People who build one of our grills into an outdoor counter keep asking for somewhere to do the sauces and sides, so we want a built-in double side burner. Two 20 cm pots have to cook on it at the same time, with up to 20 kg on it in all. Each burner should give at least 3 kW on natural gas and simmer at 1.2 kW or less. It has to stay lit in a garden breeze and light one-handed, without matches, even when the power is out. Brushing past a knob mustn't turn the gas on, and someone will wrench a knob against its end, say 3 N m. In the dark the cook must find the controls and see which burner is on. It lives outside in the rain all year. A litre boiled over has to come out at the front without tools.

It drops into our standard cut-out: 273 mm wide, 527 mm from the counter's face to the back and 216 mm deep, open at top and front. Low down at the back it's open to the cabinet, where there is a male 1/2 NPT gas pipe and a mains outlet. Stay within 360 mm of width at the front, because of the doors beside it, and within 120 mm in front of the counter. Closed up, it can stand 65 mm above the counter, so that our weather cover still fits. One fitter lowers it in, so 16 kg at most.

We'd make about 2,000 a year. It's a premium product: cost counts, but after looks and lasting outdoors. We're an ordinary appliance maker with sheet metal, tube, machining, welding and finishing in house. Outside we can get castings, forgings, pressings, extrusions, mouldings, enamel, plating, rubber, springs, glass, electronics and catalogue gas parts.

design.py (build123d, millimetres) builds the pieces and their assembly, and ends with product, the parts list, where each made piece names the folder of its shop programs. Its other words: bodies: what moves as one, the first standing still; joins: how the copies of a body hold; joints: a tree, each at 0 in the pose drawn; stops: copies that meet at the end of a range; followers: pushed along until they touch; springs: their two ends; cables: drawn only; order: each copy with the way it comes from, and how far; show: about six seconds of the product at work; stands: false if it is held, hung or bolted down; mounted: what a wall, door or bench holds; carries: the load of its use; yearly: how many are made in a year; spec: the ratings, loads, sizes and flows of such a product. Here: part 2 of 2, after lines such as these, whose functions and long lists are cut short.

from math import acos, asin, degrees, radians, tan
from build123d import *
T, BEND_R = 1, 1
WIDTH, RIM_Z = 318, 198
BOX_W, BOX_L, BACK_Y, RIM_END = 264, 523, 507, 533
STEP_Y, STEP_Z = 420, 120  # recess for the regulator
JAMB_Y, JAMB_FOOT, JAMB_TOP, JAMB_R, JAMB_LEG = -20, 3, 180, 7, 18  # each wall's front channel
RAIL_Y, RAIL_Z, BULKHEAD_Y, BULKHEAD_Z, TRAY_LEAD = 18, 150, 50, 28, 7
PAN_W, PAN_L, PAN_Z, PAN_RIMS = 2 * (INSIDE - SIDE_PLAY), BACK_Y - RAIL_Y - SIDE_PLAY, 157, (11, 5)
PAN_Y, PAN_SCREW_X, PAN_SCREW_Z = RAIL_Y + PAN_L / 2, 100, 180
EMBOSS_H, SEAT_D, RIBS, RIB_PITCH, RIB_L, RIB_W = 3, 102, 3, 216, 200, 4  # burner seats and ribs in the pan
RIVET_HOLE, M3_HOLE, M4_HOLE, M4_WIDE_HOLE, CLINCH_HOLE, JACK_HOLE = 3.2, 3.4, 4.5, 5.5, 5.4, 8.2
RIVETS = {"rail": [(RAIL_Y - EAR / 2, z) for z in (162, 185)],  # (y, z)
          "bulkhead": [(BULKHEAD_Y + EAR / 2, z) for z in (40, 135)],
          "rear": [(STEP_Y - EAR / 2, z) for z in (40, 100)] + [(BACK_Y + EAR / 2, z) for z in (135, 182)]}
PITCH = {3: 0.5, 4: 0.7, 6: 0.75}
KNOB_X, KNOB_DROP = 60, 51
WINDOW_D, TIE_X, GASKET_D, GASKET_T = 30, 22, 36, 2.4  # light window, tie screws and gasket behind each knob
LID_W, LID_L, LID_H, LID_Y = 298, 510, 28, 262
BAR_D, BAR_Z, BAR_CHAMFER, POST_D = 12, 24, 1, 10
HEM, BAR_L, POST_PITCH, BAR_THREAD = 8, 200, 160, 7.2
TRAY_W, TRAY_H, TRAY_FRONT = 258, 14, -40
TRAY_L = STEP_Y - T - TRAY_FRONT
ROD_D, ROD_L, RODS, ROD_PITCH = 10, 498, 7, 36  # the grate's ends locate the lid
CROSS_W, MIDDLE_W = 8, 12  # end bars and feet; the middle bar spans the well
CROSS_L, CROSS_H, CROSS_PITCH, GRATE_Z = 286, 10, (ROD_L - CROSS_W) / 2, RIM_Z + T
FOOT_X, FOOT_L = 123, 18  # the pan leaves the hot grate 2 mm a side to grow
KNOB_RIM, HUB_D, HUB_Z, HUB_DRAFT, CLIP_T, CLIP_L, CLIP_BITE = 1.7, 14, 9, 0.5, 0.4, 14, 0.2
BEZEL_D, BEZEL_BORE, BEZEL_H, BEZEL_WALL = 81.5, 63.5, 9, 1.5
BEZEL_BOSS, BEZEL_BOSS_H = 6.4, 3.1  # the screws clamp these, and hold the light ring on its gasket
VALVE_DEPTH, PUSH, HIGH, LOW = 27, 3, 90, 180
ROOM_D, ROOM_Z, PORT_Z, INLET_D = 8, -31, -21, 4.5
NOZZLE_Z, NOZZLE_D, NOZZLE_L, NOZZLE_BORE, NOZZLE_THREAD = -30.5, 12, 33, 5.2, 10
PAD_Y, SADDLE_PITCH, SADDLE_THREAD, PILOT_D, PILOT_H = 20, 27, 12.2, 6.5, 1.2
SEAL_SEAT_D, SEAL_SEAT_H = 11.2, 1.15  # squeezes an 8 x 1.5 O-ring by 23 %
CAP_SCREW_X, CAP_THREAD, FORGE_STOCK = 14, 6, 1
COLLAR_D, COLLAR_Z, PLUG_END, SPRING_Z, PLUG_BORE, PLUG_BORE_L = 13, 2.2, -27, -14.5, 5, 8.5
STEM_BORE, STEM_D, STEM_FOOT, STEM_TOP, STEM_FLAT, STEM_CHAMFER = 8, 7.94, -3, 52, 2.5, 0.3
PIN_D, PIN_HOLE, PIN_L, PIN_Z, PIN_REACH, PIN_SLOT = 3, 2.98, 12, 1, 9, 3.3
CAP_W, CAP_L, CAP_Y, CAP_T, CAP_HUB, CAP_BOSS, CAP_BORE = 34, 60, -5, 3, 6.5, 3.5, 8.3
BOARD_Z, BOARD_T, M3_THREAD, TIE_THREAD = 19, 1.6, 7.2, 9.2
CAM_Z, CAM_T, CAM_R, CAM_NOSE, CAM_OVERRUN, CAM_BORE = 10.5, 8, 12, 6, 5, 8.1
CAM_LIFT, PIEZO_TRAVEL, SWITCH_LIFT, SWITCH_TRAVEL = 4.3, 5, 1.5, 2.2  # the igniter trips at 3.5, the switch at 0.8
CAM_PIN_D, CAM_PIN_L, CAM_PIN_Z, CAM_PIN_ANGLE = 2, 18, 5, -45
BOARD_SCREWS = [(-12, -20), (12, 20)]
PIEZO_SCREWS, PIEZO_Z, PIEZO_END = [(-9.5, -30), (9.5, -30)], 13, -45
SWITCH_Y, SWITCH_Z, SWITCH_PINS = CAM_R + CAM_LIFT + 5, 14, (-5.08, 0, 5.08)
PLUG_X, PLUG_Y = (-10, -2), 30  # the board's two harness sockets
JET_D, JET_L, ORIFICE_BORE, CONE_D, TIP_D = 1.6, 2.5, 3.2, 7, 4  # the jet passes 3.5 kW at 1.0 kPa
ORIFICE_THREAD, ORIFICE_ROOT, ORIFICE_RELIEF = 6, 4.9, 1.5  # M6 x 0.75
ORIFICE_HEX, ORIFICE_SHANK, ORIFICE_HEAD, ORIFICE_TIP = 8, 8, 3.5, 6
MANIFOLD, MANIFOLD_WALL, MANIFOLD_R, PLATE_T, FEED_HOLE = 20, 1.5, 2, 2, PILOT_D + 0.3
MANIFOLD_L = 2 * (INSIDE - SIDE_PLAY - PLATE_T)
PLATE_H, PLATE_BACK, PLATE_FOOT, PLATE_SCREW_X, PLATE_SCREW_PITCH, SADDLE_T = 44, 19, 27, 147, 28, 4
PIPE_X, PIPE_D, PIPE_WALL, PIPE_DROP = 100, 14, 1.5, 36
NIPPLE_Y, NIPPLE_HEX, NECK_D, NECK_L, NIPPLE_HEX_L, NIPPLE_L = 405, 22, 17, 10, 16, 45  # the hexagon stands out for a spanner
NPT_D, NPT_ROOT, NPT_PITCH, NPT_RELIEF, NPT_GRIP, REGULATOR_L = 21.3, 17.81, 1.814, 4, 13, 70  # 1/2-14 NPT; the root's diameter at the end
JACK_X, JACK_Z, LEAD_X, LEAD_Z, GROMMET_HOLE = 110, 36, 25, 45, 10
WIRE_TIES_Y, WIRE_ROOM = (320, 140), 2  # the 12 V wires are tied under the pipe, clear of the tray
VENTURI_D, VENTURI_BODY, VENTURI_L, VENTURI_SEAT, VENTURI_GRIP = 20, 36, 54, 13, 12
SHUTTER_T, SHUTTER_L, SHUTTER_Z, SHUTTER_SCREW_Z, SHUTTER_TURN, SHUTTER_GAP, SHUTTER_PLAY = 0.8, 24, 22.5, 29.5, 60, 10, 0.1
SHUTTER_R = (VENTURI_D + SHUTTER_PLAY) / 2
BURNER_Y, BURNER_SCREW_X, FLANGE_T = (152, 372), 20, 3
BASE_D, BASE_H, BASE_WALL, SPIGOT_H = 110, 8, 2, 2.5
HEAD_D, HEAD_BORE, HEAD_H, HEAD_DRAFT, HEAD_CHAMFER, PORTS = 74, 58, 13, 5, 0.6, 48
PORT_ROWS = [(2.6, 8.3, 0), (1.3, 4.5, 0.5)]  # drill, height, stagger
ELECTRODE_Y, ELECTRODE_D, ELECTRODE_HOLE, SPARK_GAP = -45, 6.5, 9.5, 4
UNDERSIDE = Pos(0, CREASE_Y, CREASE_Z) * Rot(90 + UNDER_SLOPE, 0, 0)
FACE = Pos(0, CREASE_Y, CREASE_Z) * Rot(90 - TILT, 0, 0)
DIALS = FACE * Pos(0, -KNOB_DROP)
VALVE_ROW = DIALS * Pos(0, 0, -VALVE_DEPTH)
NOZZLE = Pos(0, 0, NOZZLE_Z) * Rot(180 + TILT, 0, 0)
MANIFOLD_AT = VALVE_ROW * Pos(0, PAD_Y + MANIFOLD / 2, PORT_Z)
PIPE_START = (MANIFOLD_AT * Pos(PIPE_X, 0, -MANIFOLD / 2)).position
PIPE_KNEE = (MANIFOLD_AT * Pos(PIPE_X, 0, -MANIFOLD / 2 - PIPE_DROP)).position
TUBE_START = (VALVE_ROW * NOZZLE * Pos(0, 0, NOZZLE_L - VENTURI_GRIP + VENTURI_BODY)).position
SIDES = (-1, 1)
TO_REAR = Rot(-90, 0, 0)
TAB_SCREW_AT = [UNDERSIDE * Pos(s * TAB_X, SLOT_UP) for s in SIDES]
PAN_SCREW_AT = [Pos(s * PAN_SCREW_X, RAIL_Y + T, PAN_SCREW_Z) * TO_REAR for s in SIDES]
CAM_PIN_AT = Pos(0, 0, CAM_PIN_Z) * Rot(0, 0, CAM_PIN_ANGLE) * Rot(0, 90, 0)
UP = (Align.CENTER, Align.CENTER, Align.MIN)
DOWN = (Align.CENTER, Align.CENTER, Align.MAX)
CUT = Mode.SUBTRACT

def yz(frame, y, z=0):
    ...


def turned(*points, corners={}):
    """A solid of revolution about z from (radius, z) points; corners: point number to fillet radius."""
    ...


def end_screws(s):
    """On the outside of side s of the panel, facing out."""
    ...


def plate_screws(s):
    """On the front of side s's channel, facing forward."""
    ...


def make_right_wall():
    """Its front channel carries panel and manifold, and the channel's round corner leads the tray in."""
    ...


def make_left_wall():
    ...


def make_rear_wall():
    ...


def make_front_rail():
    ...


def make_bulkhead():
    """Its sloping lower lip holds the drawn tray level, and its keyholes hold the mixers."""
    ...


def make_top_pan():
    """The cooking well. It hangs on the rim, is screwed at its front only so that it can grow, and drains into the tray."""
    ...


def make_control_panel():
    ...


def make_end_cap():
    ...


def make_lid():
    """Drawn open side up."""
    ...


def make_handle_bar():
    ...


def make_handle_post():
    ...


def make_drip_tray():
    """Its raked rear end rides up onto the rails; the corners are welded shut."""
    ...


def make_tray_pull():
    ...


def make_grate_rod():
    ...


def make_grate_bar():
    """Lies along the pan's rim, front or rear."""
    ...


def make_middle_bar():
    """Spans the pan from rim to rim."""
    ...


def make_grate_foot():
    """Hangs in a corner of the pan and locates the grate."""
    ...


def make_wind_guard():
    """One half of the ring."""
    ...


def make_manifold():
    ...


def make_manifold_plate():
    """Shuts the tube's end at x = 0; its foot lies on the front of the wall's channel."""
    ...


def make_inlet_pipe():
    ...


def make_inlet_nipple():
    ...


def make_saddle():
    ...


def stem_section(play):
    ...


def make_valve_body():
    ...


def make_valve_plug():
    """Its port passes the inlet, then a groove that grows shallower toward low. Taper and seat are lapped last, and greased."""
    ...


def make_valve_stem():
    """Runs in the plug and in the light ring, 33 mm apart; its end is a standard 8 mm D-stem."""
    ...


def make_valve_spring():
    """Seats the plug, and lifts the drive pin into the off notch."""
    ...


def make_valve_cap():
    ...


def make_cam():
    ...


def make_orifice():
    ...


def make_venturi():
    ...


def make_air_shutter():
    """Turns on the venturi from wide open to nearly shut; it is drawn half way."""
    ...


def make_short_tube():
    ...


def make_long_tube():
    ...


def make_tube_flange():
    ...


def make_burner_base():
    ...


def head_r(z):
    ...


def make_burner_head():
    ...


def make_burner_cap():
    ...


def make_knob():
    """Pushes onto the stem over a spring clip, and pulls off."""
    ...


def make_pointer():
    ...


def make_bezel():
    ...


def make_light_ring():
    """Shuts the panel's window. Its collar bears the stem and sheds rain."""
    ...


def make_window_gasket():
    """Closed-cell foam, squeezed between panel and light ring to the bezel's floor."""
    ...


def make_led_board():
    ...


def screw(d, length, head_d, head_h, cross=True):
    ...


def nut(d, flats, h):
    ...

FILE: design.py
def e_clip(groove, outside):
    with BuildPart() as part:
        with BuildSketch():
            Circle(outside / 2)
            Circle(groove / 2, mode=CUT)
            Rectangle(0.85 * groove, outside, align=(Align.CENTER, Align.MIN), mode=CUT)
        extrude(amount=0.7)
    return part.part

def knob_clip():
    """A slit, D-shaped liner that springs out against the hub; the bulge in its flat presses on the stem."""
    with BuildPart() as part:
        extrude(stem_section(CLIP_T + CLIP_BITE / 2), CLIP_L, taper=HUB_DRAFT)
        extrude(stem_section(0), CLIP_L, mode=CUT)
        Box(1, STEM_BORE, CLIP_L, align=(Align.CENTER, Align.MAX, Align.MIN), mode=CUT)
        with BuildSketch(Plane.YZ):
            with BuildLine():
                bulge = SagittaArc((STEM_FLAT, 3), (STEM_FLAT, CLIP_L - 3), CLIP_BITE)
                Line(bulge @ 0, bulge @ 1)
            make_face()
        extrude(amount=2, both=True)
    return part.part


def piezo_body():
    nose = -CAM_R - CAM_LIFT - 1
    with BuildPart() as part:
        with Locations((0, (nose + PIEZO_END) / 2, CAP_T)):
            Box(10, nose - PIEZO_END, PIEZO_Z + 4.5 - CAP_T, align=UP)
        with Locations((0, PIEZO_SCREWS[0][1], CAP_T)):  # earthed foot
            Box(26, 8, 2, align=UP)
        with Locations(*PIEZO_SCREWS):
            Hole(M3_HOLE / 2)
        with Locations(Pos(0, nose, PIEZO_Z) * Rot(90, 0, 0)):
            Cylinder(2.55, 10 - CAM_LIFT + PIEZO_TRAVEL, align=UP, mode=CUT)
    return part.part


def plunger(d, length):
    """Its tip is at the origin."""
    return turned((0, 0), (d / 2, 0), (d / 2, length), (0, length), corners={1: d * 0.4})


def stem_switch():
    with BuildPart() as part:
        with Locations((0, SWITCH_Y, BOARD_Z)):
            Box(13, 8, 8, align=DOWN)
            with Locations(*[(x, 0) for x in SWITCH_PINS]):
                Cylinder(0.5, BOARD_T + 1, align=UP)
        with Locations(Pos(0, SWITCH_Y - 4, SWITCH_Z) * Rot(-90, 0, 0)):
            Cylinder(1.25, 4 - SWITCH_LIFT + SWITCH_TRAVEL, align=UP, mode=CUT)
    return part.part


def electrode():
    """z = 0 is the base's deck. The round tip keeps its gap however it is turned."""
    r, port, groove = ELECTRODE_D / 2, PORT_ROWS[0][1], -BASE_WALL - 1
    tip = -ELECTRODE_Y - head_r(port) - SPARK_GAP
    return turned((0, port + 0.4), (tip, port + 0.4), (tip, port - 0.4), (1, port - 0.4), (1, 5), (r, 5), (r, 2), (4.5, 2), (4.5, 0), (r, 0),
                  (r, -BASE_WALL), (2.5, -BASE_WALL), (2.5, groove), (r, groove), (r, -22), (1, -22), (1, -28), (0, -28))


def wire_tie():
    with BuildPart() as part:
        with BuildSketch(Plane.XZ):
            with Locations((0, -WIRE_ROOM / 2)):
                SlotCenterToCenter(WIRE_ROOM, PIPE_D + 0.6, rotation=90)
                SlotCenterToCenter(WIRE_ROOM, PIPE_D, rotation=90, mode=CUT)
        extrude(amount=2.3, both=True)
        with Locations((0, 0, PIPE_D / 2 + 0.1)):  # ball lock
            Box(7, 5.6, 3, align=UP)
    return part.part


def regulator():
    """Gas enters at the far end; both ports are 1/2 NPT."""
    with BuildPart() as part:
        add(nut(14, 28, REGULATOR_L))
        with Locations(Pos(0, 0, REGULATOR_L / 2) * Rot(90, 0, 0)):
            add(turned((0, 9), (18, 9), (26, 16), (26, 22), (10, 27), (10, 38), (0, 38)))
        for z in (0, REGULATOR_L - 15):
            with Locations((0, 0, z)):
                Cylinder(NPT_D / 2, 15, align=UP, mode=CUT)
    return part.part


def transformer():
    with BuildPart() as part:
        Box(65, 42, 28, align=UP)
        fillet(part.edges(), 3)
        with Locations((-18, 0, 28)), GridLocations(0, 12.7, 1, 2):  # NEMA 1-15 blades
            Box(6.3, 1.5, 16, align=UP)
    return part.part


DIAL_AT = [DIALS * Pos(s * KNOB_X, 0) for s in SIDES]
VALVE_AT = [VALVE_ROW * Pos(s * KNOB_X, 0) for s in SIDES]
VENTURI_AT = [v * NOZZLE * Pos(0, 0, NOZZLE_L - VENTURI_GRIP) * Rot(0, 0, -s * 90) for s, v in zip(SIDES, VALVE_AT)]  # screws inward, reached with the panel off
SADDLE_AT = [v * Pos(0, PAD_Y + MANIFOLD, PORT_Z) * Rot(-90, 0, 0) for v in VALVE_AT]
BASE_AT = [Pos(0, y, PAN_Z + T + EMBOSS_H) for y in BURNER_Y]
ELECTRODE_AT = [b * Pos(0, ELECTRODE_Y, BASE_H) for b in BASE_AT]
JACK_AT = Pos(JACK_X, STEP_Y, JACK_Z) * TO_REAR
NIPPLE_AT = Pos(PIPE_X, NIPPLE_Y, PIPE_KNEE.Z) * TO_REAR
REGULATOR_AT = NIPPLE_AT * Pos(0, 0, NIPPLE_L - NPT_GRIP)
WIRE_TIE_AT = [Pos(PIPE_X, y, PIPE_KNEE.Z) for y in WIRE_TIES_Y]
TRANSFORMER_AT = Pos(-95, 500, 0)
LID_AT = Pos(0, LID_Y, RIM_Z + LID_H)
END_SCREW_AT, PLATE_SCREW_AT = end_screws(-1) + end_screws(1), plate_screws(-1) + plate_screws(1)
NUT_AT = [at * Pos(0, 0, -2 * T) for at in TAB_SCREW_AT + PAN_SCREW_AT + END_SCREW_AT] + [at * Pos(0, 0, -T) for at in PLATE_SCREW_AT]

if __name__ == "__main__":
    end_cap, post, rod, cross_bar, guard = make_end_cap(), make_handle_post(), make_grate_rod(), make_grate_bar(), make_wind_guard()
    plate, saddle, body, plug, stem = make_manifold_plate(), make_saddle(), make_valve_body(), make_valve_plug(), make_valve_stem()
    spring, valve_cap, cam, orifice, venturi = make_valve_spring(), make_valve_cap(), make_cam(), make_orifice(), make_venturi()
    shutter, flange, base, head, burner_cap = make_air_shutter(), make_tube_flange(), make_burner_base(), make_burner_head(), make_burner_cap()
    knob, pointer, bezel, ring, board = make_knob(), make_pointer(), make_bezel(), make_light_ring(), make_led_board()
    foot, gasket = make_grate_foot(), make_window_gasket()
    m3x8, m3x12 = [screw(3, length, 5.6, 2.4) for length in (8, 12)]
    m4x5, m4x6, m4x12, m4x25 = [screw(4, length, 8, 3.1) for length in (5, 6, 12, 25)]

    wall_screw, end_screw, saddle_screw = screw(4, 8, 7.6, 2.2, False), screw(4, 6, 9, 1.4), screw(4, 30, 7, 4, False)
    pin, cam_pin = Cylinder(PIN_D / 2, PIN_L, align=UP), Cylinder(CAM_PIN_D / 2, CAM_PIN_L, align=DOWN)
    rivet = turned((0, 1.8), (2.6, 1.8), (2.6, 0), (1.5, 0), (1.5, -2), (2.6, -2), (2.6, -3.8), (0, -3.8), corners={1: 1.7, 6: 1.7})
    clinch_nut = turned((2, -0.9), (2.7, -0.9), (2.7, 0), (3.95, 0), (3.95, 2), (2, 2))
    grommet = turned((2.5, -2), (6, -2), (6, 0), (5, 0), (5, T), (6, T), (6, T + 2), (2.5, T + 2))
    o_ring, d_clip, electrode_clip, tie = Torus(4.75, 0.75), knob_clip(), e_clip(5, 11), wire_tie()
    piezo, piezo_plunger, switch, switch_plunger, spark_plug = piezo_body(), plunger(5, 11), stem_switch(), plunger(2.4, 5), electrode()

    jack = turned((0, -13), (3.25, -13), (3.25, -8), (4, -8), (4, 0), (5, 0), (5, 2), (2.75, 2), (2.75, -7), (0, -7))
    dc_plug = turned((1.1, -6), (2.75, -6), (2.75, 2), (5, 2), (5, 20), (3, 30), (0, 30), (0, 2), (1.1, 2))
    assembly = Compound(children=[
        Location() * make_left_wall(),  # Left wall-1
        Location() * make_right_wall(),  # Right wall-1
        Location() * make_rear_wall(),  # Rear wall-1
        Location() * make_front_rail(),  # Front rail-1
        Location() * make_bulkhead(),  # Bulkhead-1
        Pos(0, PAN_Y, PAN_Z) * make_top_pan(),  # Top pan-1
        *[at * m4x6 for at in PAN_SCREW_AT],  # Pan screw
        *[Pos(s * BOX_W / 2, y, z) * Rot(0, s * 90, 0) * rivet for row in RIVETS.values() for s in SIDES for y, z in row],  # Rivet
        *[at * Rot(180, 0, 0) * clinch_nut for at in NUT_AT],  # Clinch nut
        *[Pos(x, BULKHEAD_Y, z) * TO_REAR * grommet for x, z in ((-LEAD_X, LEAD_Z), (LEAD_X, LEAD_Z), (JACK_X, JACK_Z))],  # Grommet
        Location() * make_control_panel(),  # Control panel-1
        *[Pos(s * (WIDTH - T) / 2, 0, 0) * end_cap for s in SIDES],  # End cap
        *[at * Rot(0, 0, 45) * m4x6 for at in TAB_SCREW_AT],  # Panel screw
        *[at * end_screw for at in END_SCREW_AT],  # End screw
        LID_AT * Rot(0, 180, 0) * make_lid(),  # Lid-1
        LID_AT * Pos(0, 0, BAR_Z) * TO_REAR * make_handle_bar(),  # Handle bar-1
        *[LID_AT * Pos(0, s * POST_PITCH / 2) * post for s in SIDES],  # Handle post
        *[LID_AT * Pos(0, s * POST_PITCH / 2, -T) * Rot(180, 0, 0) * m4x25 for s in SIDES],  # Handle screw
        Pos(0, TRAY_FRONT + TRAY_L / 2, T) * make_drip_tray(),  # Drip tray-1
        Pos(0, TRAY_FRONT, 0) * make_tray_pull(),  # Tray pull-1
        *[Pos(0, LID_Y + i * CROSS_PITCH, GRATE_Z + CROSS_H / 2) * cross_bar for i in SIDES],  # Grate bar
        Pos(0, LID_Y, GRATE_Z + CROSS_H / 2) * make_middle_bar(),  # Middle bar-1
        *[Pos((i - (RODS - 1) / 2) * ROD_PITCH, LID_Y, GRATE_Z + CROSS_H + ROD_D / 2) * rod for i in range(RODS)],  # Grate rod
        *[Pos(s * FOOT_X, LID_Y + i * (CROSS_PITCH - CROSS_W), GRATE_Z + CROSS_H) * foot for i in SIDES for s in SIDES],  # Grate foot
        *[Pos(0, LID_Y, PAN_Z + T) * Rot(0, 0, angle) * guard for angle in (0, 180)],  # Wind guard
        MANIFOLD_AT * make_manifold(),  # Manifold-1
        *[Pos(s * MANIFOLD_L / 2, *yz(MANIFOLD_AT, 0)) * Rot(0, 90 - s * 90, 0) * plate for s in SIDES],  # Manifold plate
        *[at * Pos(0, 0, PLATE_T) * wall_screw for at in PLATE_SCREW_AT],  # Wall screw
        Pos(PIPE_START) * make_inlet_pipe(),  # Inlet pipe-1
        NIPPLE_AT * make_inlet_nipple(),  # Inlet nipple-1
        *[at * tie for at in WIRE_TIE_AT],  # Wire tie
        REGULATOR_AT * regulator(),  # Regulator-1
        *[v * body for v in VALVE_AT],  # Valve body
        *[v * plug for v in VALVE_AT],  # Valve plug
        *[v * Pos(0, 0, SPRING_Z) * spring for v in VALVE_AT],  # Valve spring
        *[v * stem for v in VALVE_AT],  # Valve stem
        *[v * Pos(0, PIN_REACH, PIN_Z) * Rot(90, 0, 0) * pin for v in VALVE_AT],  # Drive pin
        *[v * valve_cap for v in VALVE_AT],  # Valve cap
        *[v * Pos(s * CAP_SCREW_X, 0, CAP_T) * m3x8 for v in VALVE_AT for s in SIDES],  # Cap screw
        *[v * Pos(0, 0, CAM_Z) * cam for v in VALVE_AT],  # Cam
        *[v * Pos(0, 0, CAM_Z) * CAM_PIN_AT * Pos(0, 0, CAM_R) * cam_pin for v in VALVE_AT],  # Cam pin
        *[v * NOZZLE * Pos(0, 0, NOZZLE_L) * orifice for v in VALVE_AT],  # Orifice
        *[v * Pos(0, PAD_Y - SEAL_SEAT_H / 2, PORT_Z) * Rot(90, 0, 0) * o_ring for v in VALVE_AT],  # Valve seal
        *[at * saddle for at in SADDLE_AT],  # Saddle
        *[at * Pos(0, s * SADDLE_PITCH / 2, SADDLE_T) * saddle_screw for at in SADDLE_AT for s in SIDES],  # Saddle screw
        *[v * piezo for v in VALVE_AT],  # Piezo igniter
        *[v * Pos(0, -CAM_R, PIEZO_Z) * Rot(90, 0, 0) * piezo_plunger for v in VALVE_AT],  # Piezo plunger
        *[v * Pos(x, y, CAP_T + 2) * m3x8 for v in VALVE_AT for x, y in PIEZO_SCREWS],  # Igniter screw
        *[v * Pos(0, 0, BOARD_Z) * board for v in VALVE_AT],  # LED board
        *[v * switch for v in VALVE_AT],  # Stem switch
        *[v * Pos(0, CAM_R + CAM_LIFT, SWITCH_Z) * Rot(-90, 0, 0) * switch_plunger for v in VALVE_AT],  # Switch plunger
        *[v * Pos(x, y, BOARD_Z + BOARD_T) * m3x8 for v in VALVE_AT for x, y in BOARD_SCREWS],  # Board screw
        *[at * venturi for at in VENTURI_AT],  # Venturi
        *[at * shutter for at in VENTURI_AT],  # Air shutter
        *[at * Pos(0, -SHUTTER_R - SHUTTER_T, SHUTTER_SCREW_Z) * Rot(90, 0, 0) * m4x5 for at in VENTURI_AT],  # Shutter screw
        Pos(-KNOB_X, 0, 0) * Pos(TUBE_START) * make_short_tube(),  # Short tube-1
        Pos(KNOB_X, 0, 0) * Pos(TUBE_START) * make_long_tube(),  # Long tube-1
        *[at * Pos(0, 0, -T - FLANGE_T) * flange for at in BASE_AT],  # Tube flange
        *[at * base for at in BASE_AT],  # Burner base
        *[at * Pos(s * BURNER_SCREW_X, 0, BASE_H) * m3x12 for at in BASE_AT for s in SIDES],  # Burner screw
        *[at * Pos(0, 0, BASE_H) * head for at in BASE_AT],  # Burner head
        *[at * Pos(0, 0, BASE_H + HEAD_H) * burner_cap for at in BASE_AT],  # Burner cap
        *[at * spark_plug for at in ELECTRODE_AT],  # Electrode
        *[at * Pos(0, 0, -BASE_WALL - 0.7) * Rot(0, 0, 180) * electrode_clip for at in ELECTRODE_AT],  # Electrode clip
        *[at * bezel for at in DIAL_AT],  # Bezel
        *[at * Pos(0, 0, BEZEL_WALL / 2) * gasket for at in DIAL_AT],  # Window gasket
        *[at * ring for at in DIAL_AT],  # Light ring
        *[at * Pos(s * TIE_X, 0, BEZEL_BOSS_H) * m4x12 for at in DIAL_AT for s in SIDES],  # Bezel screw
        *[at * knob for at in DIAL_AT],  # Knob
        *[at * pointer for at in DIAL_AT],  # Pointer
        *[at * Pos(0, 0, HUB_Z) * d_clip for at in DIAL_AT],  # Knob clip
        JACK_AT * jack,  # Socket-1
        JACK_AT * Pos(0, 0, -T - 4) * nut(8, 13, 4),  # Socket nut-1
        JACK_AT * dc_plug,  # DC plug-1
        TRANSFORMER_AT * transformer(),  # Transformer-1
    ])


def point(frame, x=0, y=0, z=0):
    return list((frame * Pos(x, y, z)).position)


def way(frame, x=0, y=0, z=0):
    return list((frame * Pos(x, y, z)).position - frame.position)


def copies(name, first, last):
    return [f"{name}-{n}" for n in range(first, last + 1)]


def pair(name, n):
    return copies(name, 2 * n - 1, 2 * n)


def put(names, direction, travel):
    return {"put": [names] if isinstance(names, str) else names, "from": direction, "travel": travel}


def group(name, first, *steps):
    return {"group": name, "steps": [{"put": [first]}, *steps]}


def made(material, finish, *names):
    return {name: {"folder": name.lower().replace(" ", "_"), "material": material, "finish": finish} for name in names}


def bought(name, finish, *names, **more):
    return {piece: {"bought": name, "finish": finish, **more} for piece in names}


def fasteners(material, sizes):
    return {name: {"bought": size, "material": material, "finish": "stainless steel"} for name, size in sizes.items()}


def thread(male, d, pitch, start, end):
    return {"male": male, "d": d, "pitch": pitch, "from": start, "to": end}


def cable(d, finish, *stations):
    return {"d": d, "finish": finish, "through": [["frame", at, direction] for at, direction in stations]}


STAINLESS = "stainless steel 304"
OUT, IN, UPHILL, DOWNHILL = way(FACE, z=1), way(FACE, z=-1), way(FACE, y=1), way(FACE, y=-1)
LEFT, RIGHT, FRONT, REAR, BELOW, ABOVE = [-1, 0, 0], [1, 0, 0], [0, -1, 0], [0, 1, 0], [0, 0, -1], [0, 0, 1]
KNOBS = [(1, "left", VALVE_AT[0]), (2, "right", VALVE_AT[1])]
SHUTTER_RANGE = [s * SHUTTER_TURN / 2 for s in SIDES]  # its slot on the M4 screw
TUBES = {1: "Short tube-1", 2: "Long tube-1"}
PIEZO, STEM_SWITCH = "piezo igniter 15 kV with return spring", "changeover microswitch 30 V 1 A, 2.2 mm travel, with return spring"

pieces = {
    **made(STAINLESS, "brushed stainless steel", "Left wall", "Right wall", "Rear wall", "Front rail",
           "Control panel", "End cap", "Lid", "Handle bar", "Handle post", "Drip tray", "Tray pull", "Wind guard"),
    **made(STAINLESS, "stainless steel", "Bulkhead", "Top pan", "Grate rod", "Grate bar", "Middle bar", "Grate foot", "Manifold", "Manifold plate", "Inlet pipe",
           "Inlet nipple", "Saddle", "Venturi", "Air shutter", "Short tube", "Long tube", "Tube flange"),
    **made("stainless spring steel 301", "stainless steel", "Valve spring"),
    **made("brass CW617N", "brass", "Valve body", "Burner head", "Burner cap"),
    **made("brass C360", "brass", "Valve plug", "Valve stem", "Orifice"),
    **made("zinc", "zinc", "Valve cap"),
    **made("zinc", "satin chrome", "Knob", "Bezel"),
    **made("aluminium A380", "aluminium", "Burner base"),
    **made("PA6-GF30", "black plastic", "Cam"),
    **made("PC", "white plastic", "Pointer", "Light ring"),  # opal, so that the light comes through
    **made("foam", "black rubber", "Window gasket"),  # closed-cell EPDM
    **made("FR4", "white plastic", "LED board"),  # white solder mask
    # Saddle screws are tightened to 0.6 N m. They and the handle screws take thread locker,
    # and the gas threads sealant; neither is listed as a join
    **fasteners(STAINLESS, {"Rivet": "RIVET 3x2", "Panel screw": "ISO7045 M4x6", "Handle screw": "ISO7045 M4x25",
                            "Wall screw": "ISO7380 M4x8", "Saddle screw": "ISO4762 M4x30", "Cap screw": "ISO7045 M3x8",
                            "Igniter screw": "ISO7045 M3x8", "Board screw": "ISO7045 M3x8", "Shutter screw": "ISO7045 M4x5",
                            "Burner screw": "ISO7045 M3x12", "Bezel screw": "ISO7045 M4x12", "Pan screw": "ISO7045 M4x6",
                            "Socket nut": "ISO4035 M8x1", "Wire tie": "steel cable tie 4.6 x 150, coated"}),
    **fasteners("stainless steel 420", {"Clinch nut": "CLINCH M4", "Drive pin": "hardened dowel pin ISO8734 3x12"}),
    **fasteners("stainless spring steel 301", {"Cam pin": "spring pin ISO8752 2x18", "Electrode clip": "DIN6799 5"}),
    **bought("wafer head screw M4x6", "stainless steel", "End screw", material=STAINLESS, threads=[thread(True, 4, PITCH[4], [0, 0, 0], [0, 0, -6])]),
    **bought("knob spring clip for an 8 mm D-stem", "stainless steel", "Knob clip", material="stainless spring steel 301", flexible=True),
    **bought("ORING 8x1.5", "black rubber", "Valve seal", material="rubber NBR"),
    **bought("grommet 5 mm for a 10 mm hole", "black rubber", "Grommet", material="silicone"),
    **bought("natural gas appliance regulator 1.0 kPa, 1/2 NPT", "aluminium", "Regulator", material="aluminium A380", grams=170,
             threads=[thread(False, NPT_D, NPT_PITCH, [0, 0, z], [0, 0, z + 15]) for z in (0, REGULATOR_L - 15)]),
    **bought(PIEZO, "zinc steel", "Piezo igniter", "Piezo plunger"),
    **bought(STEM_SWITCH, "black plastic", "Stem switch", "Switch plunger"),
    **bought("ceramic spark electrode", "white ceramic", "Electrode", material="ceramic", grams=4),
    **bought("JACK 5.5x2.1", "nickel", "Socket"),
    **bought("DC plug 5.5x2.1", "black plastic", "DC plug", grams=5),
    **bought("outdoor plug-in transformer IP44, 12 V DC 0.5 A out, fused, short-circuit proof, double insulated", "black plastic", "Transformer", grams=80),
}
pieces["Valve body"]["threads"] = [thread(False, 6, PITCH[6], point(NOZZLE, z=NOZZLE_L), point(NOZZLE, z=NOZZLE_L - NOZZLE_THREAD))]
pieces["Orifice"]["threads"] = [thread(True, 6, PITCH[6], [0, 0, -ORIFICE_RELIEF], [0, 0, -ORIFICE_SHANK])]
pieces["Inlet nipple"]["threads"] = [thread(True, NPT_D, NPT_PITCH, [0, 0, NECK_L + NIPPLE_HEX_L + NPT_RELIEF], [0, 0, NIPPLE_L])]

bodies = {"frame": ["Left wall-1"], "tray": ["Drip tray-1", "Tray pull-1"],
          "lid": ["Lid-1", "Handle bar-1", *pair("Handle post", 1), *pair("Handle screw", 1)]}
joints = [
    {"name": "lid", "type": "slide", "on": "frame", "moves": "lid", "at": point(LID_AT), "axis": ABOVE, "range": [0, 160], "loose": True},
    {"name": "tray", "type": "slide", "on": "frame", "moves": "tray", "at": [0, 0, T], "axis": FRONT, "range": [0, STEP_Y - JAMB_Y], "comes_out": True},
]
stops = [{"joint": "tray", "at": 0, "between": ["Drip tray-1", "Rear wall-1"]}]
# TIG welds, but for the spot-welded pull and the resistance-welded grate
joins = [[wall, cross, "weld"] for wall in ("Left wall-1", "Right wall-1") for cross in ("Rear wall-1", "Front rail-1")]
joins += [[rod, bar, "weld"] for rod in copies("Grate rod", 1, RODS) for bar in [*pair("Grate bar", 1), "Middle bar-1"]]
joins += [[foot, bar, "weld"] for n, bar in ((1, "Grate bar-1"), (2, "Grate bar-2")) for foot in pair("Grate foot", n)]
joins += [[bar, "Top pan-1", "rests"] for bar in [*pair("Grate bar", 1), "Middle bar-1"]]
joins += [[nut, sheet, "press"] for n, sheet in enumerate(["Front rail-1"] * 2 + ["Left wall-1", "Right wall-1"] * 2, 1) for nut in pair("Clinch nut", n)]
joins += [["Tray pull-1", "Drip tray-1", "weld"], ["Wind guard-1", "Wind guard-2", "weld"], ["Inlet pipe-1", "Manifold-1", "weld"],
          ["Inlet nipple-1", "Inlet pipe-1", "weld"]]
joins += [["DC plug-1", "Socket-1", "press"]]  # the socket's contact springs hold it, and it pulls out by hand
joins += [[grommet, "Bulkhead-1", "snap"] for grommet in copies("Grommet", 1, 3)]
followers, springs, valve_steps, mixer_steps, burner_steps, knob_steps = [], [], [], [], [], []

for n, side, at in KNOBS:
    def c(name):
        return f"{name}-{n}"
    bodies |= {f"{side} plug": [c("Valve plug")], f"{side} piezo": [c("Piezo plunger")], f"{side} switch": [c("Switch plunger")],
               f"{side} shutter": [c("Air shutter")],
               f"{side} knob": [c(name) for name in ("Valve stem", "Drive pin", "Cam", "Cam pin", "Knob", "Pointer", "Knob clip")]}
    joints += [
        # The push frees the pin at off; at every other setting the cap keeps the knob in by itself
        {"name": f"{side} valve", "type": "hinge", "on": "frame", "moves": f"{side} plug", "at": point(at), "axis": OUT,
         "range": [0, LOW], "after": {f"{side} push": PUSH}, "holds_by": [c("Valve plug"), c("Valve body")]},
        {"name": f"{side} push", "type": "slide", "on": f"{side} plug", "moves": f"{side} knob", "at": point(at), "axis": IN, "range": [0, PUSH]},
        {"name": f"{side} spark", "type": "slide", "on": "frame", "moves": f"{side} piezo", "at": point(at, 0, -CAM_R, PIEZO_Z),
         "axis": DOWNHILL, "range": [0, PIEZO_TRAVEL]},
        {"name": f"{side} colour", "type": "slide", "on": "frame", "moves": f"{side} switch", "at": point(at, 0, CAM_R + CAM_LIFT, SWITCH_Z),
         "axis": DOWNHILL, "range": [SWITCH_LIFT - SWITCH_TRAVEL, SWITCH_LIFT]},
        {"name": f"{side} air", "type": "hinge", "on": "frame", "moves": f"{side} shutter", "at": point(VENTURI_AT[n - 1], z=SHUTTER_Z),
         "axis": REAR, "range": SHUTTER_RANGE, "holds_by": [c("Shutter screw"), c("Air shutter")]},
    ]
    stops += [{"joint": f"{side} valve", "at": end, "between": [c("Drive pin"), c("Valve cap")]} for end in (0, LOW)]
    stops += [{"joint": f"{side} push", "at": 0, "between": [c("Drive pin"), c("Valve cap")]},
              {"joint": f"{side} push", "at": PUSH, "between": [c("Drive pin"), c("Valve plug")]}]
    stops += [{"joint": f"{side} air", "at": end, "between": [c("Air shutter"), c("Shutter screw")]} for end in SHUTTER_RANGE]
    followers += [{"joint": f"{side} spark", "between": [c("Piezo plunger"), c("Cam")], "toward": -1},
                  {"joint": f"{side} colour", "between": [c("Switch plunger"), c("Cam")], "toward": 1}]
    springs += [{"copy": c("Valve spring"), "from": [f"{side} plug", point(at, z=SPRING_Z)], "to": [f"{side} knob", point(at, z=STEM_FOOT)]}]
    joins += [[c("Cam pin"), c("Valve stem"), "press"], [c("End cap"), "Control panel-1", "weld"], [c("Wind guard"), "Top pan-1", "rests"],
              [c("Manifold plate"), "Manifold-1", "weld"], [c("Drive pin"), c("Valve stem"), "press"], [c("Stem switch"), c("LED board"), "solder"],
              [c("Venturi"), TUBES[n], "weld"], [c("Tube flange"), TUBES[n], "weld"], [c("Burner head"), c("Burner base"), "rests"],
              [c("Burner cap"), c("Burner head"), "rests"], [c("Pointer"), c("Knob"), "glue"], [c("Wire tie"), "Inlet pipe-1", "tie"],
              [c("Knob clip"), c("Knob"), "press"], [c("Knob clip"), c("Valve stem"), "clamp"]]
    valve_steps += [
        group(f"{side} stem", c("Valve stem"), put(c("Drive pin"), UPHILL, 15)),
        group(f"{side} board", c("LED board"), put([c("Stem switch"), c("Switch plunger")], IN, 10)),
        group(f"{side} valve", c("Valve body"), put(c("Orifice"), REAR, 12), put(c("Valve plug"), OUT, 35), put(c("Valve spring"), OUT, 20),
              put(f"@{side} stem", OUT, 10), put(c("Valve cap"), OUT, 60), put(pair("Cap screw", n), OUT, 35), put(c("Cam"), OUT, 45),
              put(c("Cam pin"), way(at * CAM_PIN_AT, z=1), 30), put([c("Piezo igniter"), c("Piezo plunger")], OUT, 30), put(pair("Igniter screw", n), OUT, 30),
              put(f"@{side} board", OUT, 45), put(pair("Board screw", n), OUT, 15), put(c("Valve seal"), UPHILL, 10)),
        put(f"@{side} valve", DOWNHILL, 40), put(c("Saddle"), UPHILL, 10), put(pair("Saddle screw", n), UPHILL, 35)]
    mixer_steps += [
        group(f"{side} mixer", TUBES[n], put(c("Venturi"), FRONT, 25), put(c("Tube flange"), ABOVE, 15), put(c("Air shutter"), FRONT, 40),
              put(c("Shutter screw"), way(VENTURI_AT[n - 1], y=-1), 10)),
        {"put": [f"@{side} mixer"], "path": [[0, 37, 0], [0, 0, 170]]}]
    burner_steps += [
        group(f"{side} base", c("Burner base"), put(c("Electrode"), ABOVE, 35), put(c("Electrode clip"), REAR, 12)),
        put(f"@{side} base", ABOVE, 70), put(pair("Burner screw", n), ABOVE, 50), put(c("Burner head"), ABOVE, 50), put(c("Burner cap"), ABOVE, 40)]
    knob_steps += [
        put(c("Bezel"), OUT, 30), put(c("Window gasket"), OUT, 30), put(c("Light ring"), OUT, 30), put(pair("Bezel screw", n), OUT, 20),
        group(f"{side} dial", c("Knob"), put(c("Pointer"), OUT, 20), put(c("Knob clip"), IN, 20)), put(f"@{side} dial", OUT, 25)]

rivet_steps, count = {}, 0
for row, places in RIVETS.items():
    rivet_steps[row] = [put(copies("Rivet", count + i * len(places) + 1, count + (i + 1) * len(places)), side, 10) for i, side in enumerate((LEFT, RIGHT))]
    count += 2 * len(places)

order = [
    {"put": ["Left wall-1"]}, put(pair("Clinch nut", 3), RIGHT, 5), put(pair("Clinch nut", 5), REAR, 5),
    put("Rear wall-1", RIGHT, 20), put("Bulkhead-1", RIGHT, 20),
    group("rail", "Front rail-1", put(pair("Clinch nut", 1), way(UNDERSIDE, z=-1), 5), put(pair("Clinch nut", 2), FRONT, 5)), put("@rail", RIGHT, 20),
    group("wall", "Right wall-1", put(pair("Clinch nut", 4), LEFT, 5), put(pair("Clinch nut", 6), REAR, 5)),
    put("@wall", RIGHT, 30), *rivet_steps["rear"], *rivet_steps["bulkhead"], *rivet_steps["rail"],
    put(copies("Grommet", 1, 3), FRONT, 10), put("Socket-1", REAR, 20), put("Socket nut-1", FRONT, 15),
    group("gas train", "Manifold-1", put("Manifold plate-1", LEFT, 10), put("Manifold plate-2", RIGHT, 10), put("Inlet pipe-1", IN, 10),
          put("Inlet nipple-1", REAR, 10), *valve_steps),
    put("@gas train", FRONT, 470), put(copies("Wall screw", 1, 4), FRONT, 10),
    {"put": pair("Wire tie", 1), "in_place": "tied"},
    *mixer_steps, put("Top pan-1", ABOVE, 50), put(pair("Pan screw", 1), REAR, 10), *burner_steps,
    group("panel", "Control panel-1", put("End cap-1", LEFT, 10), put("End cap-2", RIGHT, 10)),
    put("@panel", OUT, 110), put(pair("End screw", 1), LEFT, 10), put(pair("End screw", 2), RIGHT, 10),
    put(pair("Panel screw", 1), way(UNDERSIDE, z=1), 12), *knob_steps,
    put("Regulator-1", REAR, 90), put("Transformer-1", REAR, 90), put("DC plug-1", REAR, 20),
    group("guard", "Wind guard-1", put("Wind guard-2", LEFT, 10)), put("@guard", ABOVE, 60),
    group("grate", "Middle bar-1", put(copies("Grate rod", 1, RODS), ABOVE, 10), put(pair("Grate bar", 1), BELOW, 10),
          put(copies("Grate foot", 1, 4), BELOW, 25)),
    put("@grate", ABOVE, 30),
    group("drawer", "Drip tray-1", put("Tray pull-1", FRONT, 10)), put("@drawer", FRONT, 520),
    group("cover", "Lid-1", put(pair("Handle post", 1), ABOVE, 10), put("Handle bar-1", ABOVE, 10), put(pair("Handle screw", 1), BELOW, 30)),
    put("@cover", ABOVE, 30),
]


def board_plug(n, socket, pin, heading):
    """Pin 0 of a board's socket is plus, pin 1 minus."""
    return point(VALVE_AT[n], PLUG_X[socket] + 2 * pin, PLUG_Y, BOARD_Z), heading


def spark_lead(n):
    x = SIDES[n] * LEAD_X
    tail = point(ELECTRODE_AT[n], z=-28)
    return cable(2.5, "white silicone", (point(VALVE_AT[n], 0, PIEZO_END, PIEZO_Z), DOWNHILL), ([SIDES[n] * 45, -45, 30], REAR),
                 ([x, BULKHEAD_Y - 8, LEAD_Z], REAR), ([x, BULKHEAD_Y + 8, LEAD_Z], REAR), ([x / 2, tail[1] - 15, 105], REAR), (tail, ABOVE))


def feed(dx):
    """From one of the socket's tags along the pipe and through the bulkhead."""
    stations = [point(JACK_AT, dx, 0, -13), *[point(at, dx, 0, -(PIPE_D + WIRE_ROOM) / 2) for at in WIRE_TIE_AT],
                *[[JACK_X + dx, BULKHEAD_Y + y, JACK_Z] for y in (8, -8)]]
    return [(at, FRONT) for at in stations]


def over(x, pin):
    """The harness runs above the boards."""
    return point(VALVE_ROW, x, 42 + 2 * pin, 12), LEFT


# The cables' plugs, push-on tags and slack are left off
cables = [
    spark_lead(0), spark_lead(1),
    cable(3, "black plastic", (point(TRANSFORMER_AT, 32.5, 0, 14), RIGHT), ([70, 495, 25], RIGHT), (point(JACK_AT, z=30), FRONT)),
]
for pin, colour in enumerate(("red silicone", "black silicone")):
    cables += [cable(1.4, colour, *feed(1.2 - 2.4 * pin), (point(VALVE_ROW, 105, 18, -4), UPHILL), over(85, pin), board_plug(1, 1, pin, OUT)),
               cable(1.4, colour, board_plug(1, 0, pin, IN), over(0, pin), board_plug(0, 1, pin, OUT))]

product = {
    "name": "Built-in double side burner",
    "yearly": 2000,
    "pieces": pieces, "bodies": bodies, "joins": joins, "joints": joints, "stops": stops,
    "followers": followers, "springs": springs, "cables": cables, "order": order,
    "stands": False, "mounted": ["Left wall-1", "Right wall-1"],  # it hangs on their rims in a counter
    "carries": [{"on": copies("Grate rod", 2, RODS - 1), "newtons": 200}],
    "show": [{"light": True, "seconds": 0.4}, {"move": {"lid": 160}, "seconds": 1.2},
             {"move": {"left push": PUSH, "right push": PUSH}, "seconds": 0.4},
             {"move": {"left valve": HIGH, "right valve": HIGH}, "seconds": 1}, {"move": {"right valve": LOW}, "seconds": 0.8},
             {"move": {"tray": 160}, "seconds": 0.8}, {"move": {"left valve": 0, "right valve": 0, "tray": 0}, "seconds": 1},
             {"move": {"left push": 0, "right push": 0}, "seconds": 0.4}],
    "spec": {
        "size": [WIDTH, 635, 254], "grams": 14700,
        "volts": 12, "watts": 1,  # the lights' supply
        "loads": [{"joint": "left valve", "newton_metres": 3}],  # a hand's full turn against the stop
        "mates": [["Regulator-1", "1/2 NPT"]],
        "hot": {copy: heat for name, heat in (("Burner cap", 350), ("Burner head", 280), ("Burner base", 150)) for copy in pair(name, 1)},
        "flows": [{"of": "natural gas", "bar": 0.01, "in": point(REGULATOR_AT, z=REGULATOR_L - 5), "bore": JET_D,
                   "out": point(at * NOZZLE, z=NOZZLE_L + ORIFICE_TIP - 0.5),
                   "open": {f"{side} push": PUSH, f"{side} valve": HIGH}, "shut": {f"{side} valve": 0}} for n, side, at in KNOBS],
    },
}
